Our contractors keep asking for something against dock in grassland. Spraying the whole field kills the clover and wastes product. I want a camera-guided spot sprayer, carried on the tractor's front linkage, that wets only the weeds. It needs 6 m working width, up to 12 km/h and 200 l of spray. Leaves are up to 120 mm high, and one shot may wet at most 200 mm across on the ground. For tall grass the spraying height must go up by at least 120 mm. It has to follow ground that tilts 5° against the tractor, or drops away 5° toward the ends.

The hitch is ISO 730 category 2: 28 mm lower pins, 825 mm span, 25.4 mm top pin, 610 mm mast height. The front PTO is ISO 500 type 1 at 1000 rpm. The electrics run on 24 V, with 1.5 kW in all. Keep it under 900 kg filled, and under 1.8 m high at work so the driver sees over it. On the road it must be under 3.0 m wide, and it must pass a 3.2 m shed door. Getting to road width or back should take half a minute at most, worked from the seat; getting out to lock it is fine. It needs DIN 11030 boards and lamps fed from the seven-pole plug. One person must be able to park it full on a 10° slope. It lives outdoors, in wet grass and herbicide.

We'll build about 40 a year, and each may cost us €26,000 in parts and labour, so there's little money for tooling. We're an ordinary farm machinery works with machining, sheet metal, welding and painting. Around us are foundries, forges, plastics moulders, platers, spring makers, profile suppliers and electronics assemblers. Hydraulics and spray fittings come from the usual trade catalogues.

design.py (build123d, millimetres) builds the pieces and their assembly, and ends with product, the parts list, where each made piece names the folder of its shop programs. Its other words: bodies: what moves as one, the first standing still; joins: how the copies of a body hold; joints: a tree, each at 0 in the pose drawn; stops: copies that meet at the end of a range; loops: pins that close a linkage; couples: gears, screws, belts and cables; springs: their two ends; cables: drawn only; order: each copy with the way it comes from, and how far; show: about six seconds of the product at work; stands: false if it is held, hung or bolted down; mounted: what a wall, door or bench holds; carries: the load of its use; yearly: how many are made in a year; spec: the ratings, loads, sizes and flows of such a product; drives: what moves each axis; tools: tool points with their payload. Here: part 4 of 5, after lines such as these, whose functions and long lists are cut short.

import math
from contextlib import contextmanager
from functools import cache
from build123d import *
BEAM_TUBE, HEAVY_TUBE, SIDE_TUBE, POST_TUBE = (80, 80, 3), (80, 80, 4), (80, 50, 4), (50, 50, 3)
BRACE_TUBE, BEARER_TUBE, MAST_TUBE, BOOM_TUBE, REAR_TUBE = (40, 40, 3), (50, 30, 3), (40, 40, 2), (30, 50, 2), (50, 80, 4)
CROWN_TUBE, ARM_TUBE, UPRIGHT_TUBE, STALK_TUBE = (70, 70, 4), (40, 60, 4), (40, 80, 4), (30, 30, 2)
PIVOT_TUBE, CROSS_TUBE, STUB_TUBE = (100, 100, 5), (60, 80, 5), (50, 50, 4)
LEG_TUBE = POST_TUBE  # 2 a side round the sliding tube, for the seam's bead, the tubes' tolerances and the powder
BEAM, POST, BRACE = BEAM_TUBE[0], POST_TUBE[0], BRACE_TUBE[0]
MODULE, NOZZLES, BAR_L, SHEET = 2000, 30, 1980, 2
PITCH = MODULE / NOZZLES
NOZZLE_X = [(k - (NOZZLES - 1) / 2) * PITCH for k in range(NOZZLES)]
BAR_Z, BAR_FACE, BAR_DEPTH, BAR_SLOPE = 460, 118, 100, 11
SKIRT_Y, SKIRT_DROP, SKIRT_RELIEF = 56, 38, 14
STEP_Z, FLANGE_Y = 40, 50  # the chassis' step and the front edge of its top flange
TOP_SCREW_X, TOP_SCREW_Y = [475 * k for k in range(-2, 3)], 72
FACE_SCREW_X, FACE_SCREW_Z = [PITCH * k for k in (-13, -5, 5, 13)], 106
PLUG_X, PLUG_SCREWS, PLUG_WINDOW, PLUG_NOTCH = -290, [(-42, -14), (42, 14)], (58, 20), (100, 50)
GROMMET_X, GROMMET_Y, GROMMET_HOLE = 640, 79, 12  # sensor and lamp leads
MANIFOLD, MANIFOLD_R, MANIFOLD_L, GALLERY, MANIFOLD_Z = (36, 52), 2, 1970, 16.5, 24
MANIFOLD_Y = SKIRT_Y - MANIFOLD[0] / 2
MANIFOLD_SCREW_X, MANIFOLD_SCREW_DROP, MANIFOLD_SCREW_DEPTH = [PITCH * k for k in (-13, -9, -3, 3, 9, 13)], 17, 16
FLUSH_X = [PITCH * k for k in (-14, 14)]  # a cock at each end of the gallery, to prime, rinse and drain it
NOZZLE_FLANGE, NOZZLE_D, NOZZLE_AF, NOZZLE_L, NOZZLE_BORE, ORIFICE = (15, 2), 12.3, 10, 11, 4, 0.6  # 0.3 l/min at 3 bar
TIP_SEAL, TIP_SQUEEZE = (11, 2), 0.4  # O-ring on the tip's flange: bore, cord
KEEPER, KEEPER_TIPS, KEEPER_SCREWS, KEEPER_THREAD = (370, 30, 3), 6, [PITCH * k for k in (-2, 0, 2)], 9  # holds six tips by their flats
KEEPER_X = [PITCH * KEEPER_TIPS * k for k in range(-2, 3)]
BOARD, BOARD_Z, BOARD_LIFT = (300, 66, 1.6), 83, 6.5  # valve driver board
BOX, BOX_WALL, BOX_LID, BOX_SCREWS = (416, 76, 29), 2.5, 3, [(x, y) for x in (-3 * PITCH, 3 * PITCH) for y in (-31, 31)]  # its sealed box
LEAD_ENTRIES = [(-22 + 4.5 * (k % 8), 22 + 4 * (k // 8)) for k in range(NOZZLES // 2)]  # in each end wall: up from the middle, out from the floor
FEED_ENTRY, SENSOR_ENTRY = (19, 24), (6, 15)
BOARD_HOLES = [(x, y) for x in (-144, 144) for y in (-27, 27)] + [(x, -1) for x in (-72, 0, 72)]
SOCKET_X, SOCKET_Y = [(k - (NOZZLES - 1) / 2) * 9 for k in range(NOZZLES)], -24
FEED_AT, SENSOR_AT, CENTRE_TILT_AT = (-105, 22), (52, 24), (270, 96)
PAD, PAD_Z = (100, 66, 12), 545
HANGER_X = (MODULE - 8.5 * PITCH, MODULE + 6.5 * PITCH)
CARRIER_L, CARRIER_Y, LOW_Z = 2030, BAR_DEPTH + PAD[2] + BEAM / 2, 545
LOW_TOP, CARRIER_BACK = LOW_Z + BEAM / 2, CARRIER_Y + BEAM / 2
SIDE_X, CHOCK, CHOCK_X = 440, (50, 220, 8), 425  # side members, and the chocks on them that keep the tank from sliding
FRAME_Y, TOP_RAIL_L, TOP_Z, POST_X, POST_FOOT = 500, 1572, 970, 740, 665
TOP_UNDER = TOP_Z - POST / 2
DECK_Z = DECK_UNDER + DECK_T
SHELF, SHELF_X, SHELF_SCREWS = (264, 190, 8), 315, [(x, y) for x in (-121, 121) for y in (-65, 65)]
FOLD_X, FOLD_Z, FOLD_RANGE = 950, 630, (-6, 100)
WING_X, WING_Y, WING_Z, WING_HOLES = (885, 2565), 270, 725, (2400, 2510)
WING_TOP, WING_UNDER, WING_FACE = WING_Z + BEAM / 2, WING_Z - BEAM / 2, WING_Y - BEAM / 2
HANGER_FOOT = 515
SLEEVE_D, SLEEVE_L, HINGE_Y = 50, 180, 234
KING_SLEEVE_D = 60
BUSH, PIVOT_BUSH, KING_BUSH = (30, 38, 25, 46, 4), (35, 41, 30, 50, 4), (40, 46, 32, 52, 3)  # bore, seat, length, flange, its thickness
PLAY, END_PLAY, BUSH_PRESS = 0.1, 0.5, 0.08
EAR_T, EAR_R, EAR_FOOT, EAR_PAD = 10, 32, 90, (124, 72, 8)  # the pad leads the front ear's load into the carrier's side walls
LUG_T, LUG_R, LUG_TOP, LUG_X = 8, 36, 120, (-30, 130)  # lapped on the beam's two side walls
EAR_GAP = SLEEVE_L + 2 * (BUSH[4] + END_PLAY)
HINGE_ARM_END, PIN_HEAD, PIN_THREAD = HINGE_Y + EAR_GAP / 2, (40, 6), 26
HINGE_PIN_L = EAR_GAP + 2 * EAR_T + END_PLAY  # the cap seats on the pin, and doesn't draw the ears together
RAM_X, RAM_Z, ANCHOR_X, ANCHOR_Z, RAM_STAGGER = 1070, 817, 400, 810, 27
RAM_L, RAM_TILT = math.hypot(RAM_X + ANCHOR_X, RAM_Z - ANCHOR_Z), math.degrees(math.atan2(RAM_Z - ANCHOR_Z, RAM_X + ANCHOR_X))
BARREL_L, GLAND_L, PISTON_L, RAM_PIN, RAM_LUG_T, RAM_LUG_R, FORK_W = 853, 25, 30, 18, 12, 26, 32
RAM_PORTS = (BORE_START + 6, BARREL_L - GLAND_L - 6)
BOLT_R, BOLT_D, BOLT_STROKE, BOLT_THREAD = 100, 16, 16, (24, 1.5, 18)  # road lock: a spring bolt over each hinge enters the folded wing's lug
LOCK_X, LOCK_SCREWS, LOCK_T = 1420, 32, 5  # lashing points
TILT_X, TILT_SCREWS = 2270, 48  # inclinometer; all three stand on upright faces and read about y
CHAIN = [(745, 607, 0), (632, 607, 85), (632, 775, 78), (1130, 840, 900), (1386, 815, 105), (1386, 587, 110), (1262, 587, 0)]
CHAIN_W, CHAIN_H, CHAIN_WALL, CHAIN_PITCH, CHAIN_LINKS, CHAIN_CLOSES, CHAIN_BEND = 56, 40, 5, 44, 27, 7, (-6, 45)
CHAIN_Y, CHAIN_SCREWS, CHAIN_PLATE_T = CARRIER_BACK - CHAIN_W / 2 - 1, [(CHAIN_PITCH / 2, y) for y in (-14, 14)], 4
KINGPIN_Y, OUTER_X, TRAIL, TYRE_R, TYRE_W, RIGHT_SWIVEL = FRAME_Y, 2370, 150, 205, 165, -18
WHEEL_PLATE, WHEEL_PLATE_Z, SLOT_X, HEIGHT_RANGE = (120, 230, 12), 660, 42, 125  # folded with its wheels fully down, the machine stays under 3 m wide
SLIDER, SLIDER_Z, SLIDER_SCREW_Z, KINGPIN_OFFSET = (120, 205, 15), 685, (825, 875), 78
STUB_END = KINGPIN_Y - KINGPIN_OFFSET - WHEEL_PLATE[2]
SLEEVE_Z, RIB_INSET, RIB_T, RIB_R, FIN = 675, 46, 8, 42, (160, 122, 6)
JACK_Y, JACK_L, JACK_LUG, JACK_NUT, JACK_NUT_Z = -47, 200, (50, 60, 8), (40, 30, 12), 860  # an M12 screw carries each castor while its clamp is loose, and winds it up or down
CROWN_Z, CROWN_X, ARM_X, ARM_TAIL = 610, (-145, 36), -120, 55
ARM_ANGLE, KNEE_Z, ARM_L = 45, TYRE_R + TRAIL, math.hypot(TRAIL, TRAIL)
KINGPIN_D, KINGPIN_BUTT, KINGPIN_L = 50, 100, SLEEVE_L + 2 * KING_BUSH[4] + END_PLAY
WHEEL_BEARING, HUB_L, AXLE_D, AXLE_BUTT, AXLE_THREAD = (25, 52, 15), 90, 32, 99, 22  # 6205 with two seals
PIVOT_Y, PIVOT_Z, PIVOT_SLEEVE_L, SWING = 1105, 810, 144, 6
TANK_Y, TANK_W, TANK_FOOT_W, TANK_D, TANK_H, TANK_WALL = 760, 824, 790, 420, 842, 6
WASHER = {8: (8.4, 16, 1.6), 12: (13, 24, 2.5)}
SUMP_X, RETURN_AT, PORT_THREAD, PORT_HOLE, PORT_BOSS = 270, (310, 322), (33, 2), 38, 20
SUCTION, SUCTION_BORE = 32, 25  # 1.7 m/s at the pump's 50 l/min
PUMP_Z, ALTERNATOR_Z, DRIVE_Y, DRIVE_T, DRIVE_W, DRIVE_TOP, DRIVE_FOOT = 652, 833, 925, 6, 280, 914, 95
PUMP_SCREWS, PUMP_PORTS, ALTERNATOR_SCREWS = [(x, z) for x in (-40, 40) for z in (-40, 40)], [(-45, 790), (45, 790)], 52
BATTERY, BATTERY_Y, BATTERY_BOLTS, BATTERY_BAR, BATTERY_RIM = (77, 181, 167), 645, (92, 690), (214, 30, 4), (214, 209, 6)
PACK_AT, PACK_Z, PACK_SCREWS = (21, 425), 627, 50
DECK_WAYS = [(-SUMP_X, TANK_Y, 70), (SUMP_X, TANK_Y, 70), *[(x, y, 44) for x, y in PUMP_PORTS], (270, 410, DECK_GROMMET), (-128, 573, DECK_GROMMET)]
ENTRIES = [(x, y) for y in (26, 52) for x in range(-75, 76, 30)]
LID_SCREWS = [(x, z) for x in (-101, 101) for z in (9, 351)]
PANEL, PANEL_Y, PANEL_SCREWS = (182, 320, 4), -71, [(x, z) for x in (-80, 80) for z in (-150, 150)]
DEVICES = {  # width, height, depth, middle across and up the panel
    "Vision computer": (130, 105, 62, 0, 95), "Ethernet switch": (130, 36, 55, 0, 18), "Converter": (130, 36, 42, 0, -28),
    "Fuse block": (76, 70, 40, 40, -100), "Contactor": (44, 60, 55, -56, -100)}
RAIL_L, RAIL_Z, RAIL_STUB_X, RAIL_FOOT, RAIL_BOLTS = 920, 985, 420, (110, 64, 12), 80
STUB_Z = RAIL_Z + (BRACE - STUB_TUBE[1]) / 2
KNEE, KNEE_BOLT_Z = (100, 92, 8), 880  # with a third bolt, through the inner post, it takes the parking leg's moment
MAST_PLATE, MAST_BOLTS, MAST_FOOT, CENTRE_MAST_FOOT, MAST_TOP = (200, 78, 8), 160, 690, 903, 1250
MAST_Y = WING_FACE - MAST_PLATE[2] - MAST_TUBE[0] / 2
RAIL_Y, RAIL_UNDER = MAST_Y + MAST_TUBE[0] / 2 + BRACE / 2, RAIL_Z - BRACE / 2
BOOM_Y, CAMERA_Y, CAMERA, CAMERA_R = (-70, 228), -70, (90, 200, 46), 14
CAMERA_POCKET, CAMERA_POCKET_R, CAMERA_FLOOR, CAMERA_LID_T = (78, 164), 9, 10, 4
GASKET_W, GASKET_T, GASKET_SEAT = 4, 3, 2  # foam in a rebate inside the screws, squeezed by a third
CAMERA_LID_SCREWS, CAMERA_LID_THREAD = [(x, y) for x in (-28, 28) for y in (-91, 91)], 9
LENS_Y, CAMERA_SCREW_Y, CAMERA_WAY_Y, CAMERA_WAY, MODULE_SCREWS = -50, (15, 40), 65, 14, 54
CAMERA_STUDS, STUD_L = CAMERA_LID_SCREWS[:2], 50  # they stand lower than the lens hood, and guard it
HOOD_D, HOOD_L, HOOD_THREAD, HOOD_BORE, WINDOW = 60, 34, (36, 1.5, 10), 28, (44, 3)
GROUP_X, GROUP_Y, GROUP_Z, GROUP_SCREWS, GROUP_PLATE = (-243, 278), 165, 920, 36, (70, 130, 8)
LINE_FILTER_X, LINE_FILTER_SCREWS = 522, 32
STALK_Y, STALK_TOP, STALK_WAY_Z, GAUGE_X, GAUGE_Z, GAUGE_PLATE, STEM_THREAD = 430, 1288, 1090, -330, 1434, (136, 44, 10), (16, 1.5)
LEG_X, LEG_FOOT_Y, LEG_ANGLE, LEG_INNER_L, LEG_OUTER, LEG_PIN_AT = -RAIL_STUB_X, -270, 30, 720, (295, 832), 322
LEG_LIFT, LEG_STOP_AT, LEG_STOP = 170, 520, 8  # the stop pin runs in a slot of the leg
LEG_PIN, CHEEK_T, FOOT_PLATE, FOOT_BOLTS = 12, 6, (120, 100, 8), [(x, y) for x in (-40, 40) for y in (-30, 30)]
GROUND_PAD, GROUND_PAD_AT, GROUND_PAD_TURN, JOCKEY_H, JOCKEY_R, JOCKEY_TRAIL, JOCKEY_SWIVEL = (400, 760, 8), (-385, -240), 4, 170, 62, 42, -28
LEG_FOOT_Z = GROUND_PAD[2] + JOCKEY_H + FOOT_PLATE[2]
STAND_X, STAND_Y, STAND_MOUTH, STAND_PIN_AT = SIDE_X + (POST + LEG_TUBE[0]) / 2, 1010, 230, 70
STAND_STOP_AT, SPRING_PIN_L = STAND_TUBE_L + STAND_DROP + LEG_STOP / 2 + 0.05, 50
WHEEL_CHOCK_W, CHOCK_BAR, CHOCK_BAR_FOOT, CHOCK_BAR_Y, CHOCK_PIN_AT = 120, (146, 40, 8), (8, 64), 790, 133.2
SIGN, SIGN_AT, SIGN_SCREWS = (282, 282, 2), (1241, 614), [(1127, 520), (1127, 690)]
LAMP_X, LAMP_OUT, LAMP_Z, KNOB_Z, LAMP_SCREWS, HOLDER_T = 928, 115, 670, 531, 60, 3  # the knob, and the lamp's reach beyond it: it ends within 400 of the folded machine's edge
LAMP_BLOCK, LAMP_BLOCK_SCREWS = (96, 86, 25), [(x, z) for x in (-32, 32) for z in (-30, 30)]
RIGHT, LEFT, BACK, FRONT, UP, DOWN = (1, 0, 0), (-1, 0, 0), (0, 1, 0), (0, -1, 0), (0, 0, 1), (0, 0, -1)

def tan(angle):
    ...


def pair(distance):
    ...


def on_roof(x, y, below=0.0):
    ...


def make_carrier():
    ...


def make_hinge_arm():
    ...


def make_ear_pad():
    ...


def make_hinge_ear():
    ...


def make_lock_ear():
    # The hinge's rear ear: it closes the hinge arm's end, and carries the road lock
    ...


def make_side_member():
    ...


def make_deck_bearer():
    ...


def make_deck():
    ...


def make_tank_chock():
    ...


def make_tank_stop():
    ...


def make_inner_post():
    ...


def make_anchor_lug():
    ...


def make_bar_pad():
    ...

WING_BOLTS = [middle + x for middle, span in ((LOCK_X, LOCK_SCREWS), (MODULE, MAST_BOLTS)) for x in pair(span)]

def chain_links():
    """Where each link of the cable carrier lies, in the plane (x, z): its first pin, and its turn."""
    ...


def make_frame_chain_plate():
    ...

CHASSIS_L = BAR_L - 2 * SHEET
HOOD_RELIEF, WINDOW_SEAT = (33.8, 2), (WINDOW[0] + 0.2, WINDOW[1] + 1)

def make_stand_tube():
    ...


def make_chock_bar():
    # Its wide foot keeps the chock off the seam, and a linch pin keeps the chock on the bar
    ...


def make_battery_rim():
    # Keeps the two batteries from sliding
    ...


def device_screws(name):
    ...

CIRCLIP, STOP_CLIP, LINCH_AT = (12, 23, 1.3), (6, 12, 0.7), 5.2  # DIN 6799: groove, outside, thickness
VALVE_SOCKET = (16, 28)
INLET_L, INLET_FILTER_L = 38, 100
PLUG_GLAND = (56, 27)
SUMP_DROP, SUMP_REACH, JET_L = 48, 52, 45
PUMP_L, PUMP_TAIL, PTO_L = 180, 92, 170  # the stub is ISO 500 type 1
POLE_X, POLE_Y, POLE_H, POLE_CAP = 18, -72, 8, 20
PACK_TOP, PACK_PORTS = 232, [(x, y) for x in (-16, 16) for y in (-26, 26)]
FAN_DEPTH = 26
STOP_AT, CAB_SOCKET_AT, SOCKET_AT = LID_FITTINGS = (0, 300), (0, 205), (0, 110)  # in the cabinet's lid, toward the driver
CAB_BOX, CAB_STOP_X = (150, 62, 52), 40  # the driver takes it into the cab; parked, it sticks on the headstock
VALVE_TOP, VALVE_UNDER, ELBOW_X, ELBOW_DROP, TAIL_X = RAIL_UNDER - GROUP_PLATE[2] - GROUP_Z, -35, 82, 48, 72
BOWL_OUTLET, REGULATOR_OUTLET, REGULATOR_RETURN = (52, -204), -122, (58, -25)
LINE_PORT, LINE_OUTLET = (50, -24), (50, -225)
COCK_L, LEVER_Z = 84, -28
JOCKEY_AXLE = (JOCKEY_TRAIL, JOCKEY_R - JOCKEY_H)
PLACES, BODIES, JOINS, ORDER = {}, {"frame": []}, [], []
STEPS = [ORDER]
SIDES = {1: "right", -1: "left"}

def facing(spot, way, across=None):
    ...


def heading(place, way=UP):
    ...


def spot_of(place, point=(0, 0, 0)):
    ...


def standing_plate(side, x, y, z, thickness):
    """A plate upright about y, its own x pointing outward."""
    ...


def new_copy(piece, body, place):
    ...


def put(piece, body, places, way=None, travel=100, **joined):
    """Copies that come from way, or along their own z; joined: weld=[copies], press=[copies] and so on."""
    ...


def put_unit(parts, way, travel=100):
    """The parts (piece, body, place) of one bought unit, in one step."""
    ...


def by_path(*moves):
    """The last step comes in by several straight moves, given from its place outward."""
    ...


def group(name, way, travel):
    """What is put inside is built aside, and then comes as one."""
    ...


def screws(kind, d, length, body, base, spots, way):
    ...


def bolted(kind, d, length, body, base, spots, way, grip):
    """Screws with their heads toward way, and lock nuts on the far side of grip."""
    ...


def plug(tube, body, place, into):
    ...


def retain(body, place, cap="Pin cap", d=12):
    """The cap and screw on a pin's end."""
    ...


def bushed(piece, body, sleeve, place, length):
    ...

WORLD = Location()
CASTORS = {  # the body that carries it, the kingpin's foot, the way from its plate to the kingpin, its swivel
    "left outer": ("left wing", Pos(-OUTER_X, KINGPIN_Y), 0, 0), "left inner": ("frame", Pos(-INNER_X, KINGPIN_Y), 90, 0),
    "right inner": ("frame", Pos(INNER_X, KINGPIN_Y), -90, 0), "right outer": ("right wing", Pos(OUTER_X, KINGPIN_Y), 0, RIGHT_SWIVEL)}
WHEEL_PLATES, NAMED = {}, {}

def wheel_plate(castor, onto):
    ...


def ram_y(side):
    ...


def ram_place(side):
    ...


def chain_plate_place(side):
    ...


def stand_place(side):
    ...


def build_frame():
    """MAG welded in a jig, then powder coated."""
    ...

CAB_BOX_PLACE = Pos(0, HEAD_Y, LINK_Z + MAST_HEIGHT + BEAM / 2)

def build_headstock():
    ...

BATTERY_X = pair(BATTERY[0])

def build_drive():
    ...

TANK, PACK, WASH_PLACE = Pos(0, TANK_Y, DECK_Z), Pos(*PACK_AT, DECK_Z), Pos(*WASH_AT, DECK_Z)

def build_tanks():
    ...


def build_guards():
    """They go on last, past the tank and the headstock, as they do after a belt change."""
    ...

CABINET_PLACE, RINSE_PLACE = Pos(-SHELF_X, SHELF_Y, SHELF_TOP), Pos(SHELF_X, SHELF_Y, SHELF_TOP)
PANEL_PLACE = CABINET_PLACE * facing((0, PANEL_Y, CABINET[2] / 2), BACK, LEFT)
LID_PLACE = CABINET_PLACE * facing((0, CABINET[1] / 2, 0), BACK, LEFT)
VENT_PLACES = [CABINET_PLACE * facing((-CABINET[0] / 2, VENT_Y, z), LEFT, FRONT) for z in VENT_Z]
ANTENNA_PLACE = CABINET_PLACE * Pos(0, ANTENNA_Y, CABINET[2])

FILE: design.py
def build_cabinet():
    with group("cabinet", UP, 450):
        cabinet = put("Cabinet", "frame", CABINET_PLACE)
        put("Antenna", "frame", ANTENNA_PLACE, travel=20)
        with group("panel", BACK, 200):
            put("Panel", "frame", PANEL_PLACE)
            for name, (_, _, _, x, z) in DEVICES.items():
                put(name, "frame", PANEL_PLACE * Pos(x, z, PANEL[2]))
            screws("Socket screw", 4, 8, "frame", PANEL_PLACE, [(x, z, PANEL[2] + 3) for name in DEVICES for x, z in device_screws(name)], UP)
        screws("Socket screw", 5, 12, "frame", PANEL_PLACE, [(x, z, PANEL[2]) for x, z in PANEL_SCREWS], UP)
        for piece, place in zip(("Filter fan", "Air outlet"), VENT_PLACES):
            put(piece, "frame", place, travel=40, snap=cabinet)
        put("Cabinet lid", "frame", LID_PLACE, travel=40)
        screws("Socket screw", 5, 16, "frame", LID_PLACE, [(x, z, 4) for x, z in LID_SCREWS], UP)
        put("Stop button", "frame", LID_PLACE * Pos(*STOP_AT, 4), travel=30)
        put("Light socket", "frame", LID_PLACE * Pos(*SOCKET_AT, 4), travel=30)
        put("Cab socket", "frame", LID_PLACE * Pos(*CAB_SOCKET_AT, 4), travel=30)
    put("Rinse tank", "frame", RINSE_PLACE, travel=550)
    for place in (CABINET_PLACE, RINSE_PLACE):
        screws("Hex bolt", 6, 12, "frame", place, [(x, y, 5) for x, y in SHELF_SCREWS], UP)


BOOM_Z = MAST_TOP + BOOM_TUBE[0] / 2


def camera_arm(body, x, mast):
    return put("Camera arm", body, Pos(x, 0, BOOM_Z), weld=mast)


def build_camera(body, x, arm):
    plug(BOOM_TUBE, body, [facing((x, y, BOOM_Z), way, UP) for y, way in zip(BOOM_Y, (FRONT, BACK))], arm)
    head = Pos(x, CAMERA_Y, MAST_TOP + BOOM_TUBE[0])
    with group(f"camera at {x}", UP, 100):
        housing = put("Camera housing", body, head)
        put("Cable seal", body, head * Pos(0, CAMERA_WAY_Y, CAMERA_FLOOR), travel=50, press=housing)
        hood = put("Lens hood", body, head * Pos(Y=LENS_Y), DOWN, 15)
        put("Window", body, head * Pos(0, LENS_Y, WINDOW_SEAT[1] - WINDOW[1] - HOOD_L), DOWN, 15, glue=hood)
        put("Camera", body, head * Pos(0, LENS_Y, CAMERA_FLOOR))
        screws("Socket screw", 4, 8, body, head, [(dx, LENS_Y, CAMERA_FLOOR + 3) for dx in pair(MODULE_SCREWS)], UP)
        put("Camera gasket", body, head * Pos(Z=CAMERA[2] - GASKET_SEAT), travel=20)
        put("Camera lid", body, head * Pos(Z=CAMERA[2]), travel=20)
        screws("Button screw", 4, 12, body, head, [(dx, y, CAMERA[2] + CAMERA_LID_T) for dx, y in CAMERA_LID_SCREWS], UP)
        put("Stud", body, [head * Pos(dx, y, CAMERA_LID_THREAD - 1) for dx, y in CAMERA_STUDS], DOWN, 15)
    put("Socket screw M6x12", body, [head * facing((0, y, -BOOM_TUBE[2]), DOWN) for y in CAMERA_SCREW_Y], travel=50)


def bolt_place(side):
    return facing((side * FOLD_X, HINGE_ARM_END + EAR_T, FOLD_Z + BOLT_R), BACK)

def build_wing(side):
    body, out = f"{SIDES[side]} wing", (side, 0, 0)
    hinge = facing((side * FOLD_X, HINGE_Y - SLEEVE_L / 2, FOLD_Z), BACK)
    with group(body, UP, 500):
        beam = put("Wing beam", body, facing((side * WING_X[0], WING_Y, WING_Z), (0, 0, -side), out))
        put("Mast spacer", body, [facing((side * x, WING_FACE, WING_Z), BACK) for x in WING_BOLTS], weld=beam)
        lugs = [put("Wing lug", body, standing_plate(side, FOLD_X, WING_Y + way * (BEAM + LUG_T) / 2, FOLD_Z, LUG_T), (0, way, 0), weld=beam)[0] for way in SIDES]
        sleeve = put("Hinge sleeve", body, hinge, FRONT, 200, weld=lugs)
        put("Ram lug", body, standing_plate(side, RAM_X, ram_y(side), RAM_Z, RAM_LUG_T), UP, weld=beam)
        ends = [(HEAVY_TUBE, [facing((side * x, WING_Y, WING_Z), (way * side, 0, 0), BACK) for x, way in zip(WING_X, (-1, 1))], beam)]
        for x in HANGER_X:
            hanger = put("Hanger", body, Pos(side * x, WING_Y, HANGER_FOOT), DOWN, weld=beam)
            arm = put("Hanger arm", body, Pos(side * x, BAR_DEPTH + PAD[2], PAD_Z), FRONT, weld=hanger)
            put("Bar pad", body, standing_plate(1, side * x, BAR_DEPTH + PAD[2] / 2, PAD_Z, PAD[2]), weld=arm)
            ends.append((BRACE_TUBE, facing((side * x, WING_Y, HANGER_FOOT), DOWN, RIGHT), hanger))
            if x == HANGER_X[0]:
                put("Wing chain plate", body, chain_plate_place(side), (-side, 0, 0), weld=arm)
        stub = put("Wheel stub", body, Pos(side * OUTER_X, WING_Y + BEAM / 2, WING_Z), BACK, weld=beam)
        plate = wheel_plate(SIDES[side] + " outer", stub)
        put("Wheel fin", body, facing((side * OUTER_X - FIN[2] / 2, STUB_END, WING_TOP), RIGHT, BACK), UP, 150, weld=plate + beam)
        bushed("Bush", body, sleeve, hinge, SLEEVE_L)
        for tube, place, into in ends:
            plug(tube, body, place, into)
        put("Lock eye" if side > 0 else "Lock plate", body, standing_plate(1, side * LOCK_X, WING_FACE - LOCK_T / 2, WING_Z, LOCK_T))
        bolted("Hex bolt", 12, 110, body, WORLD, [(side * LOCK_X + x, WING_FACE - LOCK_T, WING_Z) for x in pair(LOCK_SCREWS)], FRONT, BEAM + LOCK_T)
        sensor = facing((side * TILT_X, WING_Y + BEAM / 2, WING_Z), BACK, RIGHT)
        put("Inclinometer", body, sensor)
        screws("Socket screw", 4, 10, body, sensor, [(x, 0, 5) for x in pair(TILT_SCREWS)], UP)
    ears = HINGE_Y - EAR_GAP / 2 - EAR_T
    put("Hinge pin", "frame", facing((side * FOLD_X, ears - PIN_HEAD[1], FOLD_Z), BACK), FRONT, 230)
    retain("frame", facing((side * FOLD_X, ears + HINGE_PIN_L, FOLD_Z), BACK))
    put_unit([("Bolt body", "frame", bolt_place(side)), ("Lock bolt", f"{SIDES[side]} lock", bolt_place(side))], BACK, 30)


def build_cylinder(side):
    ram, parts = ram_place(side), (f"{SIDES[side]} barrel", f"{SIDES[side]} rod")
    NAMED["cylinder", side] = put_unit([("Barrel", parts[0], ram), ("Piston rod", parts[1], ram)], UP, 300)
    for body, x in zip(parts, (0, RAM_L)):
        pin = ram * facing((x, -FORK_W / 2, 0), FRONT, DOWN)
        put("Clevis pin", body, pin, travel=50)
        put("Circlip", body, pin * Pos(Z=-FORK_W - END_PLAY / 2 - CIRCLIP[2]), UP, 40)


def build_castor(name):
    _, foot, turn, swivel = CASTORS[name]
    slider, castor, wheel = f"{name} slider", f"{name} castor", f"{name} wheel"
    mount, fork = foot * Rot(Z=turn), foot * Rot(Z=swivel)
    hub = fork * facing((0, TRAIL, TYRE_R), RIGHT, UP)
    width = WHEEL_BEARING[2]
    with group(slider, heading(mount, BACK), 300):
        plate = put("Slider", slider, mount * facing((0, SLIDER[2] - KINGPIN_OFFSET, SLIDER_Z), FRONT, RIGHT))
        ribs = put("Slider rib", slider, [mount * Pos(Z=SLEEVE_Z + z) for z in (RIB_INSET, SLEEVE_L - RIB_INSET - RIB_T)], heading(mount, BACK), weld=plate)
        sleeve = put("Kingpin sleeve", slider, mount * Pos(Z=SLEEVE_Z), travel=200, weld=ribs)
        nut = put("Jack nut", slider, mount * Pos(0, JACK_Y, JACK_NUT_Z), weld=plate)
        bushed("King bush", slider, sleeve, mount * Pos(Z=SLEEVE_Z), SLEEVE_L)
        with group(castor, DOWN, 220):
            crown = put("Crown", castor, fork * Pos(Z=CROWN_Z))
            kingpin = put("Kingpin", castor, fork * Pos(Z=SLEEVE_Z - KING_BUSH[4] - KINGPIN_BUTT), travel=120, weld=crown)
            leg = fork * Pos(ARM_X, TRAIL, TYRE_R) * Rot(X=ARM_ANGLE)
            post = put("Castor post", castor, fork * Pos(ARM_X, 0, KNEE_Z), DOWN, weld=crown)
            arm = put("Castor arm", castor, leg, DOWN, weld=post)
            put("Axle", castor, hub * Pos(Z=-HUB_L / 2 - AXLE_BUTT), travel=120, weld=arm)
            plug(CROWN_TUBE, castor, [fork * facing((x, 0, CROWN_Z), way, BACK) for x, way in zip(CROWN_X, (LEFT, RIGHT))], crown)
            plug(ARM_TUBE, castor, leg * facing((0, 0, -ARM_TAIL), DOWN, RIGHT), arm)
            with group(wheel, heading(hub), 200):
                rim, NAMED["tyre", name] = put_unit([("Rim", wheel, hub), ("Tyre", wheel, hub)], UP)
                for z, way in ((-HUB_L / 2, DOWN), (HUB_L / 2 - width, UP)):
                    if way == UP:
                        put("Hub spacer", castor, hub * Pos(Z=width - HUB_L / 2), travel=120)
                    _, outer = put_unit([("Bearing inner ring", castor, hub * Pos(Z=z)), ("Bearing outer ring", wheel, hub * Pos(Z=z))], heading(hub, way), 50)
                    JOINS.append([outer, rim, "press"])
            retain(castor, hub * Pos(Z=HUB_L / 2), "Axle cap", 10)
        retain(castor, fork * Pos(Z=SLEEVE_Z - KING_BUSH[4] + KINGPIN_L))
    jack = mount * Pos(0, JACK_Y, WHEEL_PLATE_Z + WHEEL_PLATE[1])
    put("Lock nut M12", f"{name} jack", jack * Pos(Z=-0.3) * Rot(X=180), heading(mount, RIGHT))  # the screw's collar
    NAMED["jack", name] = nut + put(f"Hex bolt M12x{JACK_L}", f"{name} jack", jack * Pos(Z=JACK_LUG[2]), travel=JACK_L + 5)
    if "inner" in name:
        NAMED["swivel lock", name] = put("Swivel pin", f"{name} pin", foot * facing((0, KING_SLEEVE_D / 2, SLEEVE_Z + SLEEVE_L / 2), BACK)) + kingpin
    spots = [mount * facing((x, -KINGPIN_OFFSET - WHEEL_PLATE[2], z), FRONT, RIGHT) for z in SLIDER_SCREW_Z for x in pair(2 * SLOT_X)]
    NAMED["washer", name] = put("Washer M12", slider, spots, travel=10)[0]
    if "outer" in name:  # the upper inner screw has a lever
        lever = spots.pop(3 if "left" in name else 2)
        put("Clamp lever", slider, lever * Pos(Z=WASHER[12][2]) * Rot(Z=0 if "left" in name else 180), travel=35)
    put("Socket screw M12x30", slider, [spot * Pos(Z=WASHER[12][2]) for spot in spots], travel=35)  # class 10.9, 120 N m


def module_place(k):
    return Pos(k * MODULE, 0, BAR_Z)


BOX_PLACE = facing((0, BAR_DEPTH - SHEET, BOARD_Z), FRONT, RIGHT)
BOARD_PLACE = BOX_PLACE * Pos(Z=BOARD_LIFT)
CENTRE_TILT = facing((CENTRE_TILT_AT[0], BAR_DEPTH - SHEET, BAR_Z + CENTRE_TILT_AT[1]), FRONT, RIGHT)
MANIFOLD_PLACE, PLUG_PLACE = Pos(0, MANIFOLD_Y, MANIFOLD_Z), on_roof(PLUG_X, TOP_SCREW_Y, SHEET)


def build_bar(k):
    body, base = f"{SIDES[k]} wing" if k else "frame", module_place(k)
    manifold, box, board = base * MANIFOLD_PLACE, base * BOX_PLACE, base * BOARD_PLACE
    under = manifold * Pos(Z=-MANIFOLD[1] / 2)
    with group(f"bar {k + 2}", FRONT, 150):
        chassis = put("Chassis", body, base)
        for x, way in ((-BAR_L / 2, LEFT), (CHASSIS_L / 2, RIGHT)):
            put("End cap", body, base * facing((x, 0, 0), RIGHT, BACK), way, 20, weld=chassis)
        put("Clinch nut M6", body, [base * on_roof(x, TOP_SCREW_Y, 2 * SHEET) * Rot(X=180) for x in TOP_SCREW_X], travel=10, press=chassis)
        put("Clinch nut M4", body, [base * PLUG_PLACE * facing((x, y, -SHEET), DOWN) for x, y in PLUG_SCREWS], travel=10, press=chassis)
        put("Grommet", body, [base * Pos(x, GROMMET_Y, STEP_Z) for x in pair(2 * GROMMET_X)], DOWN, 15, snap=chassis)
        with group(f"board box {k + 2}", FRONT, 100):
            put("Board box", body, box)
            put("Driver board", body, board)
            screws("Socket screw", 3, 6, body, board, [(x, y, BOARD[2]) for x, y in BOARD_HOLES], UP)
            put("Box lid", body, box * Pos(Z=BOX[2]), travel=20)
            screws("Button screw", 4, 10, body, box, [(x, y, BOX[2] + BOX_LID) for x, y in BOX_SCREWS], UP)
        screws("Button screw", 4, 10, body, box, [(x, y, -SHEET) for x, y in BOX_SCREWS], DOWN)
        if not k:  # the wings' angles are taken against this one
            put("Inclinometer", body, CENTRE_TILT)
            bolted("Socket screw", 4, 16, body, CENTRE_TILT, [(x, 0, 5) for x in pair(TILT_SCREWS)], UP, 5 + SHEET)
        with group(f"manifold {k + 2}", FRONT, 100):
            put("Manifold", body, manifold)
            put("End plug", body, [manifold * facing((side * MANIFOLD_L / 2, 0, 0), (side, 0, 0)) for side in SIDES], travel=15)
            put("Valve", body, [manifold * Pos(x, 0, MANIFOLD[1] / 2) for x in NOZZLE_X], travel=40)
            put("Tip seal", body, [under * Pos(x, 0, NOZZLE_FLANGE[1] + (TIP_SEAL[1] - TIP_SQUEEZE) / 2) for x in NOZZLE_X], DOWN, 15)
            put("Nozzle", body, [under * Pos(X=x) for x in NOZZLE_X], DOWN, 15)
            put("Tip keeper", body, [under * Pos(x, 0, -KEEPER[2]) for x in KEEPER_X], DOWN, 15)
            screws("Button screw", 4, 10, body, under, [(x + dx, 0, -KEEPER[2]) for x in KEEPER_X for dx in KEEPER_SCREWS], DOWN)
        screws("Socket screw", 5, 16, body, base, [(x, SKIRT_Y + SHEET, MANIFOLD_Z - MANIFOLD_SCREW_DROP) for x in MANIFOLD_SCREW_X], BACK)
        put("Inlet" if k else "Inlet filter", body, base * facing((0, SKIRT_Y, MANIFOLD_Z), BACK), travel=15)
        put("Flush cock", body, [base * facing((x, SKIRT_Y, MANIFOLD_Z), BACK, LEFT) for x in FLUSH_X], travel=15)
        put("Cover spacer", body, [base * facing((x, BAR_DEPTH - SHEET, FACE_SCREW_Z), FRONT) for x in FACE_SCREW_X])
        screws("Button screw", 6, 12, body, base, [(x, BAR_DEPTH, FACE_SCREW_Z) for x in FACE_SCREW_X], BACK)
        put("Bar plug", body, base * PLUG_PLACE, travel=20)
        screws("Socket screw", 4, 10, body, base * PLUG_PLACE, [(x, y, 4) for x, y in PLUG_SCREWS], UP)
    pads = [k * (x - MODULE) for x in HANGER_X] if k else pair(2 * (HANGER_X[1] - MODULE))
    screws("Socket screw", 8, 12, body, base, [(x + dx, BAR_DEPTH - SHEET, PAD_Z - BAR_Z) for x in pads for dx in pair(PITCH)], FRONT)
    if k:
        put("Wing cover", body, base, FRONT, 120)
    else:
        with group("centre cover", FRONT, 120):
            put("Centre cover", body, base)
            put("Lamp block", body, [facing((side * LAMP_X, 0, KNOB_Z), FRONT, RIGHT) for side in SIDES])
            bolted("Socket screw", 6, 40, body, WORLD, [(side * LAMP_X + x, -LAMP_BLOCK[2], KNOB_Z + z) for side in SIDES for x, z in LAMP_BLOCK_SCREWS], FRONT, LAMP_BLOCK[2] + SHEET)
    screws("Button screw", 6, 12, body, base, [(x, 0, FACE_SCREW_Z) for x in FACE_SCREW_X], FRONT)
    put("Button screw M6x10", body, [base * on_roof(x, TOP_SCREW_Y) for x in TOP_SCREW_X], travel=15)


def build_mast(side):
    body, x = f"{SIDES[side]} wing", side * MODULE
    with group(f"{SIDES[side]} mast", UP, 150):
        plate = put("Mast plate", body, standing_plate(1, x, WING_FACE - MAST_PLATE[2] / 2, WING_Z, MAST_PLATE[2]))
        mast = put("Mast", body, Pos(x, MAST_Y, MAST_FOOT), FRONT, weld=plate)
        build_camera(body, x, camera_arm(body, x, mast))
    bolted("Hex bolt", 12, 110, body, WORLD, [(x + dx, WING_FACE - MAST_PLATE[2], WING_Z) for dx in pair(MAST_BOLTS)], FRONT, BEAM + MAST_PLATE[2])


SELECTOR, DISTRIBUTOR = [Pos(x, GROUP_Y, GROUP_Z) for x in GROUP_X]
TOWER, COCK = Pos(-RAIL_STUB_X, STALK_Y, STALK_TOP + GAUGE_PLATE[2]), Pos(GAUGE_X, STALK_Y, STALK_TOP)


def build_rail():
    foot_y = FRAME_Y - POST / 2 - RAIL_FOOT[2]
    with group("rail", FRONT, 500):
        rail = put("Rail", "frame", Pos(0, RAIL_Y, RAIL_Z))
        for side in SIDES:
            stub = put("Rail stub", "frame", Pos(side * RAIL_STUB_X, RAIL_Y + BRACE / 2, STUB_Z), BACK, weld=rail)
            foot = put("Rail foot", "frame", standing_plate(side, RAIL_STUB_X, foot_y + RAIL_FOOT[2] / 2, TOP_Z, RAIL_FOOT[2]), BACK, weld=stub)
            put("Rail knee", "frame", facing((side * RAIL_STUB_X - KNEE[2] / 2, foot_y, STUB_Z - STUB_TUBE[1] / 2), RIGHT, FRONT), DOWN, weld=stub + foot)
        post = put("Gauge post", "frame", Pos(-RAIL_STUB_X, STALK_Y, RAIL_Z + BRACE / 2), weld=stub)
        put("Gauge plate", "frame", TOWER * Pos(Z=-GAUGE_PLATE[2]), weld=post)
        put("Valve bracket", "frame", [Pos(x, GROUP_Y, RAIL_UNDER - GROUP_PLATE[2]) for x in GROUP_X], DOWN, weld=rail)
        cheeks = put("Leg cheek", "frame", [facing((LEG_X + x - CHEEK_T / 2, 0, 0), RIGHT, BACK) for x in pair(LEG_TUBE[0] + CHEEK_T)], DOWN, weld=rail + stub)
        put("Leg tube", "frame", LEG, heading(LEG, FRONT), 150, weld=cheeks)
        arm = camera_arm("frame", 0, put("Centre mast", "frame", Pos(0, MAST_Y, CENTRE_MAST_FOOT), FRONT, weld=rail))
        plug(BRACE_TUBE, "frame", [facing((side * RAIL_L / 2, RAIL_Y, RAIL_Z), (side, 0, 0), BACK) for side in SIDES], rail)
        build_camera("frame", 0, arm)
        put("Selector valve", "frame", SELECTOR, DOWN)
        put("Distributor", "frame", DISTRIBUTOR, DOWN)
        screws("Socket screw", 6, 20, "frame", WORLD, [(x + dx, GROUP_Y, RAIL_UNDER) for x in GROUP_X for dx in pair(GROUP_SCREWS)], UP)
        left, right = SELECTOR * Pos(Z=VALVE_UNDER), DISTRIBUTOR * Pos(Z=VALVE_UNDER)
        put_unit([("Filter head", "frame", left), ("Filter ring", "frame", left), ("Filter bowl", "frame", left)], DOWN, 30)
        put_unit([("Regulator", "frame", right), ("Regulator ring", "frame", right)], DOWN, 30)
        put_unit([("Gauge cock", "frame", COCK), ("Cock lever", "frame", COCK)], DOWN, 30)
        put("Thin nut M16x1.5", "frame", COCK * Pos(Z=GAUGE_PLATE[2]), travel=15)
        put("Grommet", "frame", facing((-RAIL_STUB_X - STALK_TUBE[0] / 2, STALK_Y, STALK_WAY_Z), RIGHT), LEFT, 15, snap=post)
        put("Gauge", "frame", COCK * Pos(Z=18), travel=20)
        put_unit([(piece, "frame", TOWER * Pos(Z=z)) for piece, z in (("Tower base", 0), ("Green light", 52), ("Red light", 86), ("Tower cap", 120))], UP, 20)
    feet = [(side * RAIL_STUB_X + x, foot_y, TOP_Z) for side in SIDES for x in pair(RAIL_BOLTS)]
    put("Lock nut M10", "frame", [facing((x, FRAME_Y + POST / 2, z), BACK) for x, _, z in feet], UP, 600)  # held in a spanner, before the tank
    screws("Hex bolt", 10, 80, "frame", WORLD, feet, FRONT)
    by_path((0, -110, 0), (0, 0, 60), (0, -900, 0))
    for side in SIDES:
        bolted("Hex bolt", 10, 80, "frame", WORLD, [(side * SIDE_X, FRAME_Y + POST / 2, KNEE_BOLT_Z)], BACK, POST + RAIL_FOOT[2])
        by_path((0, -25, 0), (side * 110, 0, 0), (0, 0, 700))
    put("Line filter", "frame", [Pos(side * LINE_FILTER_X, FRAME_Y, TOP_UNDER) for side in SIDES], BACK)
    screws("Socket screw", 6, 65, "frame", WORLD, [(side * LINE_FILTER_X + x, FRAME_Y, TOP_Z + POST / 2) for side in SIDES for x in pair(LINE_FILTER_SCREWS)], UP)


LEG, LEG_FOOT = Pos(LEG_X, LEG_FOOT_Y, LEG_FOOT_Z) * Rot(X=-LEG_ANGLE), Pos(LEG_X, LEG_FOOT_Y, LEG_FOOT_Z - FOOT_PLATE[2])
JOCKEY = LEG_FOOT * Rot(Z=180 + JOCKEY_SWIVEL)
JOCKEY_HUB = JOCKEY * facing((0, *JOCKEY_AXLE), RIGHT)


def build_stand(side):
    body, place = f"{SIDES[side]} stand", stand_place(side)
    with group(body, DOWN, 780):
        foot = put("Leg foot", body, place * Pos(Z=-FOOT_PLATE[2]))
        stand = put("Stand", body, place, weld=foot)
    stop = put("Spring pin", body, place * facing((0, 0, STAND_STOP_AT), BACK), travel=60, press=stand)[0]
    pin = put("Lock pin", f"{body} pin", place * facing((side * LEG_TUBE[0] / 2, 0, STAND_PIN_AT), (side, 0, 0)), travel=75)
    NAMED["stand stops", side], NAMED["stand lock", side] = (foot[0], stop), pin + stand


def build_chock(side):
    """Stowed; on a slope the two go below the inner wheels."""
    root = SIDE_X + POST / 2
    put("Wheel chock", "frame", facing((side * (root + CHOCK_BAR_FOOT[0]), CHOCK_BAR_Y, LOW_Z - 0.25), (side, 0, 0), (0, side, 0)), travel=160)
    put("Linch pin", "frame", Pos(side * (root + CHOCK_PIN_AT), CHOCK_BAR_Y, LOW_Z + CHOCK_BAR[2] / 2), travel=60, clamp=NAMED["chock bar", side])


def build_leg():
    with group("leg", heading(LEG, DOWN), 460):
        foot = put("Leg foot", "leg", LEG_FOOT)
        put("Leg", "leg", LEG, UP, weld=foot)
        put_unit([("Jockey plate", "leg", LEG_FOOT), ("Jockey fork", "jockey fork", JOCKEY), ("Jockey wheel", "jockey wheel", JOCKEY_HUB)], DOWN, 30)
        for side in SIDES:
            bolted("Hex bolt", 8, 25, "leg", LEG_FOOT, [(x, y, FOOT_PLATE[2]) for x, y in FOOT_BOLTS if x * side > 0], UP, FOOT_PLATE[2] + 5)
            by_path((0, 0, -12.5), (side * 120, 0, 0))
    stop = LEG * facing((0, -LEG_TUBE[0] / 2, LEG_STOP_AT), FRONT, RIGHT)
    put("Stop pin", "frame", stop, travel=60)
    put("Stop clip", "frame", stop * Pos(Z=-LEG_TUBE[0] - END_PLAY / 2 - STOP_CLIP[2]), heading(stop, LEFT), 40)
    put("Lock pin", "leg pin", LEG * facing((LEG_TUBE[0] / 2, 0, LEG_PIN_AT), RIGHT), travel=75)
    put("Ground pad", "ground pad", Pos(GROUND_PAD_AT) * Rot(Z=GROUND_PAD_TURN), FRONT, 800)


def build_lamp(side):
    face = -LAMP_BLOCK[2] - HOLDER_T
    lamp = facing((side * (LAMP_X + LAMP_OUT), face, LAMP_Z), FRONT, RIGHT)
    with group(f"{SIDES[side]} lamp", FRONT, 60):
        put("Lamp holder", "frame", standing_plate(side, LAMP_X, face + HOLDER_T / 2, KNOB_Z, HOLDER_T))
        JOINS.append([*put_unit([("Road lamp", "frame", lamp), ("Indicator lens", "frame", lamp)], FRONT, 30), "weld"])  # ultrasonic
        screws("Button screw", 5, 12, "frame", lamp, [(x, 0, -HOLDER_T) for x in pair(LAMP_SCREWS)], DOWN)
        put("Warning board", "frame", standing_plate(side, SIGN_AT[0], face - SIGN[2] / 2, SIGN_AT[1], SIGN[2]), FRONT, 30)
        bolted("Button screw", 5, 12, "frame", WORLD, [(side * x, face - SIGN[2], z) for x, z in SIGN_SCREWS], FRONT, SIGN[2] + HOLDER_T)
    put("Star knob", "frame", facing((side * LAMP_X, face, KNOB_Z), FRONT, RIGHT), travel=20)


def chain_parts(side):
    """Each link of a cable carrier as (piece, body, place); the end links belong to the frame and the wing."""
    plane, ends = standing_plate(side, 0, CHAIN_Y, 0, 0), {0: "frame", CHAIN_LINKS - 1: f"{SIDES[side]} wing"}
    return [("Carrier end" if k in ends else "Carrier link", ends.get(k, f"{SIDES[side]} link {k}"), plane * link) for k, link in enumerate(chain_links())]


def build_chain(side):
    parts = chain_parts(side)
    with group(f"{SIDES[side]} cable carrier", FRONT, 250):
        put(*parts[0])
        for part in parts[1:]:
            STEPS[-1].append({"put": [new_copy(*part)], "in_place": "opened"})
    for _, body, place in (parts[0], parts[-1]):
        screws("Hex bolt", 5, 10, body, place, [(*spot, -side * (CARRIER_BACK + CHAIN_PLATE_T - CHAIN_Y)) for spot in CHAIN_SCREWS], (0, 0, -side))


build_frame()
build_headstock()
build_drive()
build_tanks()
build_cabinet()
build_guards()
for build in (build_wing, build_cylinder, build_chain):
    for side in SIDES:
        build(side)
for castor in CASTORS:
    build_castor(castor)
for k in (-1, 0, 1):
    build_bar(k)
build_rail()
for build in (build_mast, build_lamp):
    for side in SIDES:
        build(side)
build_leg()
for side in SIDES:
    build_stand(side)
    build_chock(side)


# ---------------------------------------------------------------- hoses and cables
def course(d, *legs):
    """Points and directions of a way through rounded corners; legs are (body, corners)."""
    corners, radius = [(body, Vector(corner)) for body, spots in legs for corner in spots], 3 * d + 0.6
    ways = [(b[1] - a[1]).normalized() for a, b in zip(corners, corners[1:])]
    marks = [(*corners[0], ways[0])]
    for (body, corner), before, after in zip(corners[1:], ways, ways[1:]):
        turn = before.get_angle(after)
        reach, middle = radius * tan(turn / 2), (before + after).normalized()
        marks.append((body, corner - before * reach, before))
        if turn > 50:
            marks.append((body, corner + (after - before).normalized() * (math.hypot(radius, reach) - radius), middle))
        marks.append((body, corner + after * reach, after))
    marks.append((*corners[-1], ways[-1]))
    return [mark for mark, following in zip(marks, marks[1:]) if (following[1] - mark[1]).length > 4] + marks[-1:]


def cable(d, finish, marks):
    return {"d": d, "finish": finish, "through": [[body, [round(v, 2) for v in spot], [round(v, 4) for v in way]] for body, spot, way in marks]}


def line(d, finish, *legs):
    return cable(d, finish, course(d, *legs))


BLACK_LINE, WHITE_HOSE, CLEAR_HOSE, RED_WIRE = "black rubber", "#e4e2dc plastic", "#8fa3b4 plastic", "#b3201a plastic"
CHAIN_LANES = {"hose": (-13, 16), "power": (3, 10), "camera": (14, 6)}  # across the carrier, diameter
UNDER_Z, DUCT_Z = BAR_Z + MANIFOLD_Z, LOW_Z - BEAM / 2 - 13


def turn_y(lane):
    across, d = CHAIN_LANES[lane]
    return CHAIN_Y + across + 6 * d + 2


def through_chain(side, lane, near, far):
    """From the frame's corners near, through every link of the carrier, down under the wing's hanger and on through the corners far."""
    (across, d), parts = CHAIN_LANES[lane], chain_parts(side)
    room, y = 2.5 * d + 11, CHAIN_Y + across

    def inside(k, along):
        return spot_of(parts[k][2], (along, 0, -side * across))

    start, end = inside(0, -room), inside(-1, CHAIN_PITCH + 0.6 * room)
    first = course(d, ("frame", [*near, (start[0], turn_y(lane), start[2]), start, inside(0, CHAIN_PITCH / 2)]))
    middle = [(body, inside(k, CHAIN_PITCH / 2), heading(place, RIGHT)) for k, (_, body, place) in enumerate(parts)][1:-1]
    return cable(d, BLACK_LINE, first + middle + course(d, (parts[-1][1], [inside(-1, CHAIN_PITCH / 2), end, (end[0], y, UNDER_Z), (far[0], y, UNDER_Z), *far[1:]])))


def terminal(name, x=0, z=0):
    _, _, depth, across, up = DEVICES[name]
    return spot_of(PANEL_PLACE, (across + x, up + z, PANEL[2] + depth))


def from_cabinet(entry, start, to_y):
    """From a terminal, out through the cabinet's floor, and forward under the deck."""
    x, y, _ = spot_of(CABINET_PLACE, ENTRIES[entry])
    row, column = divmod(entry, 6)
    lane, z = -SIDE_X + 42 + 13 * column, DUCT_Z - 14 * row
    return [start, (x, y, start[2]), (x, y, 730), (lane, PIVOT_Y + 12 * row - 8, 620), (lane, PIVOT_Y + 12 * row - 8, z), (lane, to_y, z)]


def to_chain(side, lane, entry, start):
    duct = from_cabinet(entry, start, turn_y(lane))
    return duct + [(side * 560, turn_y(lane), duct[-1][2]), (side * 610, turn_y(lane), CHAIN[0][1])]


def up_mast(x):
    way = CAMERA_Y + CAMERA_WAY_Y
    return [(x, MAST_Y, BOOM_Z), (x, way, BOOM_Z), (x, way, BOOM_Z + 42), (x, CAMERA_Y + LENS_Y + 21, BOOM_Z + 42)]


def to_plug(k):
    x, y, z = spot_of(module_place(k) * PLUG_PLACE, (PLUG_GLAND[0], 0, PLUG_GLAND[1]))
    return [(x + 95, y, z), (x, y, z)]


def into_box(k, side, entry, socket, run=0):
    """The last corners of a lead that passes an entry of the board's box, and ends in a socket of the driver board."""
    high = max(entry[1], LEAD_ENTRIES[0][1] + 3)  # over the board's plugs
    corners = [(side * (BOX[0] / 2 + x), entry[0], z) for x, z in ((20, entry[1]), (-10, entry[1]), (-40, high))]
    corners += [(socket[0] + side * run, entry[0], high)] * bool(run) + [(*socket, high), (*socket, BOARD_LIFT + BOARD[2])]
    return [spot_of(module_place(k) * BOX_PLACE, corner) for corner in corners]


def into_bar(k, side):
    x = k * MODULE + side * GROMMET_X
    return [(x, GROMMET_Y, UNDER_Z - 12), (x, GROMMET_Y, PAD_Z - 18), (x - side * 45, 68, PAD_Z - 18)]


def plug_pins(k, x):
    x, y, z = spot_of(module_place(k) * PLUG_PLACE, (x, 0, -8))
    return [(x, y, z - 26), (x, y, z)]


def bar_leads(k):
    body, leads = f"{SIDES[k]} wing" if k else "frame", []
    for n, (x, socket) in enumerate(zip(NOZZLE_X, SOCKET_X)):
        start, side = spot_of(module_place(k) * MANIFOLD_PLACE, (x, VALVE_SOCKET[0], MANIFOLD[1] / 2 + VALVE_SOCKET[1])), 1 if x > 0 else -1
        way = into_box(k, side, LEAD_ENTRIES[int(abs(x) / PITCH)], (socket, SOCKET_Y))
        if abs(x) < 4 * PITCH:  # out past the box's lid, and back
            turn, lane = k * MODULE + side * 280, start[1] + 8.5
            first = [(start[0], lane, start[2]), (turn, lane, start[2] + 16), (turn, *way[0][1:])]
        else:
            first = [(start[0], way[0][1], start[2])]
        leads.append(line(2.5, BLACK_LINE, (body, [start, *first, *way[abs(x) < 4 * PITCH:]])))
    way, pins = into_box(k, -1, FEED_ENTRY, FEED_AT, 16), plug_pins(k, 16)[1]
    return leads + [line(6, BLACK_LINE, (body, [pins, (pins[0], *way[0][1:]), *way[1:]]))]


def wing_lines(side):
    wing, x = f"{SIDES[side]} wing", side * MODULE
    outlet, z = (side * LINE_FILTER_X, FRAME_Y - LINE_OUTLET[0]), TOP_UNDER + LINE_OUTLET[1]
    drop = [(*outlet, z), (outlet[0], outlet[1] - 55, z), (outlet[0], outlet[1] - 55, CHAIN[0][1]), (outlet[0], turn_y("hose"), CHAIN[0][1])]
    lines = [
        through_chain(side, "hose", drop, [x, (x, SKIRT_Y + INLET_L, UNDER_Z)]),
        through_chain(side, "power", to_chain(side, "power", 1 + side, terminal("Fuse block", -22 * side)), [x - 40, (x - 70, 125, to_plug(side)[0][2]), *to_plug(side)]),
        through_chain(side, "camera", to_chain(side, "camera", 8 + side, terminal("Ethernet switch", 15 - 30 * side)), [x - 75, (x - 75, MAST_Y, 580), (x, MAST_Y, 620), *up_mast(x)])]
    tilt, way = (side * TILT_X, WING_Y + BEAM / 2 + 12, WING_Z - 18), x + side * GROMMET_X
    lines.append(line(5, BLACK_LINE, (wing, [tilt, (*tilt[:2], WING_UNDER - 15), (side * (HANGER_X[1] + 40), WING_Y + 42, 640), (way - side * 25, 150, 622), (way, 114, 575),
                                             (way, 114, UNDER_Z - 12), *into_bar(side, side), (x + side * 300, 83, PAD_Z - 5), *into_box(side, side, SENSOR_ENTRY, SENSOR_AT, 30)])))
    return lines


def frame_lines(side):
    barrel, lines = f"{SIDES[side]} barrel", []
    for along, way in zip(RAM_PORTS, (-side, side)):
        port = spot_of(ram_place(side), (along, 0, 38))
        x, y, z = spot_of(PACK, (way * PACK_PORTS[-1][0], side * PACK_PORTS[-1][1], PACK_TOP))
        high = 893 + 7 * side
        elbow = [(x, port[1], high)] if way == side else []
        lines.append(line(10, BLACK_LINE, ("frame", [(x, y, z), (x, y, high), *elbow]), (barrel, [(*port[:2], high), port])))
    lamp, gap = (side * (LAMP_X + LAMP_OUT), -LAMP_BLOCK[2] - HOLDER_T, LAMP_Z), BAR_DEPTH + PAD[2] / 2
    inward, lane = side * LAMP_X, lamp[1] + 20  # in front of the folding wing, then back over the centre bar
    past_box = [(x, SKIRT_Y + 3, PAD_Z - 25) for x in (400, -230)] if side > 0 else []
    lines.append(line(5, BLACK_LINE, ("frame", [lamp, (lamp[0], lane, LAMP_Z), (inward, lane, LAMP_Z), (inward, gap, LAMP_Z - 10), (inward, gap, UNDER_Z - 12), *into_bar(0, side), *past_box, *plug_pins(0, -12 + 6 * side)])))
    pole = (side * (BATTERY_X[1] + POLE_X), BATTERY_Y + POLE_Y, DECK_Z + BATTERY[2] + POLE_H + POLE_CAP)
    finish, stud = RED_WIRE if side > 0 else BLACK_LINE, (side * 28, DRIVE_Y - 160, ALTERNATOR_Z)
    way = DECK_WAYS[-1][0] - 5 * side, DECK_WAYS[-1][1]
    duct = from_cabinet(5 if side > 0 else 11, terminal("Contactor", -11 * side, 15 * side), way[1])
    lines.append(line(6.5, finish, ("frame", duct + [(*way, duct[-1][2]), (*way, pole[2] + 45 + 8 * side), (*pole[:2], pole[2] + 45 + 8 * side), pole])))
    lines.append(line(6.5, finish, ("frame", [stud, (stud[0], stud[1] - 50, stud[2]), (*pole[:2], stud[2] - 20), pole])))
    return lines

def liquid_lines():
    sump, pump, down = DECK_Z - PORT_BOSS - SUMP_DROP, PUMP_Z - PUMP_TAIL, GROUP_Z - ELBOW_DROP
    (left, right), head = GROUP_X, GROUP_Z + VALVE_UNDER
    tail, riser = SUMP_X - SUMP_REACH, DECK_WAYS[-2][:2]
    rinse = spot_of(RINSE_PLACE, (0, 39, -40))
    port = (FRAME_Y - LINE_PORT[0], TOP_UNDER + LINE_PORT[1])

    def up_to_selector(x):
        return [(x + 15, 276, 435), (x + 15, 272, 590), (x, GROUP_Y, 735), (x, GROUP_Y, down)]

    return [line(d, finish, ("frame", corners)) for d, finish, corners in (
        (SUCTION, CLEAR_HOSE, [(tail, TANK_Y, sump), (175, TANK_Y, sump), (85, TANK_Y, sump - 65), (-85, TANK_Y, sump - 65), (-175, TANK_Y, sump), (-tail, TANK_Y, sump)]),
        (SUCTION, "#3c3f45 plastic", [rinse, (*rinse[:2], 720), (335, 1085, 610), (335, 1085, 425), (220, 920, 425), (-345, 920, 425), (-345, 560, 425), *up_to_selector(left - ELBOW_X)]),
        (SUCTION, CLEAR_HOSE, [(SUMP_X, TANK_Y - SUMP_REACH, sump), (SUMP_X, 640, sump), (160, 530, 400), (-130, 500, 395), *up_to_selector(left + ELBOW_X)]),
        (SUCTION, CLEAR_HOSE, [(left, GROUP_Y + BOWL_OUTLET[0], head + BOWL_OUTLET[1]), (left, 313, head + BOWL_OUTLET[1]), (left, 309, 432), (-215, 490, 432), (PUMP_PORTS[0][0], 640, 445), (*PUMP_PORTS[0], 445), (*PUMP_PORTS[0], pump)]),
        (20, BLACK_LINE, [(*PUMP_PORTS[1], pump), (*PUMP_PORTS[1], 470), (PUMP_PORTS[1][0], 600, 470), (*riser, 470), (*riser, GROUP_Z), (right + 14, 290, GROUP_Z), (right + 14, GROUP_Y + 52, GROUP_Z)]),
        (18, BLACK_LINE, [(right, GROUP_Y + REGULATOR_RETURN[0], head + REGULATOR_RETURN[1]), (right, 290, head + REGULATOR_RETURN[1]), (RETURN_AT[0], 370, DECK_Z + RETURN_AT[1]), (RETURN_AT[0], TANK_Y - TANK_D / 2 - PORT_BOSS - JET_L, DECK_Z + RETURN_AT[1])]),
        (16, WHITE_HOSE, [(right, GROUP_Y, head + REGULATOR_OUTLET), (right, GROUP_Y, 715), (right + 14, 210, 600), (right + 14, 210, 455), (0, 215, UNDER_Z), (0, SKIRT_Y + INLET_FILTER_L, UNDER_Z)]),
        (16, "#9a9a96 plastic", [(right - TAIL_X, GROUP_Y, GROUP_Z), (150, GROUP_Y, GROUP_Z), (-45, GROUP_Y, 880), (-135, 290, port[1]), (-LINE_FILTER_X, 290, port[1]), (-LINE_FILTER_X, *port)]),
        (16, BLACK_LINE, [(right + TAIL_X, GROUP_Y, GROUP_Z), (SIDE_X, GROUP_Y, port[1]), (SIDE_X, 290, port[1]), (LINE_FILTER_X, 370, port[1]), (LINE_FILTER_X, *port)]),
        (12, WHITE_HOSE, [(right - 16, GROUP_Y + 52, GROUP_Z), (right - 16, 300, GROUP_Z), (170, STALK_Y, 948), (GAUGE_X + 25, STALK_Y, 948), (GAUGE_X, STALK_Y, 1120), (GAUGE_X, STALK_Y, STALK_TOP - COCK_L)]))]


def cabinet_lines():
    def jumper(d, a, b):
        y = max(a[1], b[1]) + 3 * d + 4
        return line(d, BLACK_LINE, ("frame", [a, (a[0], y, a[2]), (b[0], y, b[2]), b]))

    def from_lid(spot, b):
        a = spot_of(LID_PLACE, (*spot, -16))
        return line(4, BLACK_LINE, ("frame", [a, (a[0], a[1] - 55, a[2]), (b[0], a[1] - 55, b[2]), b]))

    inner = BATTERY_X[1] - POLE_X, BATTERY_Y + POLE_Y, DECK_Z + BATTERY[2] + POLE_H + POLE_CAP
    relay, coil = (PACK_AT[0] - 145, PACK_AT[1], PACK_Z + 78), spot_of(PACK, (0, -78, 186))
    sensor, tower, tilt = spot_of(DISTRIBUTOR, (52, 0, 28)), spot_of(TOWER, (0, 0, -10)), spot_of(CENTRE_TILT, (-17, 0, 16))
    cab, box = spot_of(LID_PLACE, (*CAB_SOCKET_AT, 60)), spot_of(CAB_BOX_PLACE, (-CAB_BOX[0] / 2 - 18, 0, CAB_BOX[2] / 2))
    fan, fan_fuse = spot_of(VENT_PLACES[0], (26, -30, -FAN_DEPTH)), terminal("Fuse block", 10, 33)
    aerial, radio = spot_of(ANTENNA_PLACE, (0, 0, -16)), terminal("Vision computer", 0, 40)
    motor, valves = from_cabinet(3, terminal("Contactor", 11, 15), 392), from_cabinet(4, terminal("Vision computer", -48), 410)
    bar, camera = from_cabinet(1, terminal("Fuse block"), 212), from_cabinet(8, terminal("Ethernet switch", 15), MAST_Y)
    lights, pressure = from_cabinet(6, terminal("Vision computer", 48), 680), from_cabinet(10, terminal("Vision computer", -32, 20), 262)
    return [
        jumper(8, terminal("Contactor", -10, -22), terminal("Fuse block", -32, -22)), jumper(4, terminal("Fuse block", 25, 25), terminal("Converter", 50)),
        jumper(4, terminal("Converter", -32), terminal("Vision computer", -32, -35)), jumper(4, terminal("Vision computer", 32, -35), terminal("Ethernet switch", 30)),
        jumper(4, terminal("Vision computer", 0, -40), terminal("Fuse block", -30, 20)), jumper(4, terminal("Fuse block", -20, 31), terminal("Ethernet switch", -55)),
        from_lid(STOP_AT, terminal("Contactor", 0, 26)), from_lid(CAB_SOCKET_AT, terminal("Contactor", -12, 26)), from_lid(CAB_SOCKET_AT, terminal("Vision computer", 16, -20)),
        line(8, BLACK_LINE, ("frame", [cab, (cab[0], cab[1] + 60, cab[2]), (-200, cab[1] + 60, 980)]), ("headstock", [(-170, *box[1:]), box])),
        from_lid(SOCKET_AT, terminal("Fuse block", -8, 25)),
        *[line(d, finish, ("frame", corners)) for d, finish, corners in (
            (3, BLACK_LINE, [fan, (fan_fuse[0], *fan[1:]), fan_fuse]),
            (3, BLACK_LINE, [aerial, (*aerial[:2], radio[2]), radio]),
            (5, BLACK_LINE, [tilt, *into_box(0, 1, SENSOR_ENTRY, SENSOR_AT, 30)]),
            (6.5, RED_WIRE, [(way * inner[0], inner[1], inner[2] + up) for way, up in ((-1, 0), (-1, 26), (1, 26), (1, 0))]),
            (12, BLACK_LINE, motor + [(relay[0] - 50, 392, DUCT_Z), (relay[0] - 50, 312, DUCT_Z), (relay[0] - 50, 312, relay[2]), (relay[0] - 50, *relay[1:]), relay]),
            (8, BLACK_LINE, valves + [(coil[0], 410, DUCT_Z), (coil[0], 318, DUCT_Z), (coil[0], 318, coil[2]), coil]),
            (10, BLACK_LINE, bar + [(-50, 212, DUCT_Z), (-50, 212, to_plug(0)[0][2] + 4)] + to_plug(0)),
            (6, BLACK_LINE, camera + [(-22, MAST_Y, camera[-1][2]), (-22, MAST_Y, 640), (0, MAST_Y, 720)] + up_mast(0)),
            (6, BLACK_LINE, lights + [(-490, 680, lights[-1][2]), (-490, 680, 900), (-570, 560, 980), (-520, STALK_Y, 1050), (-512, STALK_Y, 1165), (-462, STALK_Y, 1165), (-462, STALK_Y, STALK_WAY_Z), (*tower[:2], STALK_WAY_Z), tower]),
            (5, BLACK_LINE, pressure + [(385, 262, pressure[-1][2]), (385, 262, 520), (385, 208, 600), (385, 208, 890), (385, *sensor[1:]), sensor]))]]


def copies(piece, shape):
    return [place * shape for place in PLACES[piece]]


if __name__ == "__main__":
    assembly = Compound(children=[
        *copies("Carrier", make_carrier()),  # Carrier
        *copies("Bar pad", make_bar_pad()),  # Bar pad
        *copies("Side member", make_side_member()),  # Side member
        *copies("Hinge arm", make_hinge_arm()),  # Hinge arm
        *copies("Hinge ear", make_hinge_ear()),  # Hinge ear
        *copies("Ear pad", make_ear_pad()),  # Ear pad
        *copies("Lock ear", make_lock_ear()),  # Lock ear
        *copies("Frame chain plate", make_frame_chain_plate()),  # Frame chain plate
        *copies("Anchor lug", make_anchor_lug()),  # Anchor lug
        *copies("Deck bearer", make_deck_bearer()),  # Deck bearer
        *copies("Deck", make_deck()),  # Deck
        *copies("Battery rim", make_battery_rim()),  # Battery rim
        *copies("Tank chock", make_tank_chock()),  # Tank chock
        *copies("Tank stop", make_tank_stop()),  # Tank stop
        *copies("Stand tube", make_stand_tube()),  # Stand tube
        *copies("Chock bar", make_chock_bar()),  # Chock bar
        *copies("Inner post", make_inner_post()),  # Inner post
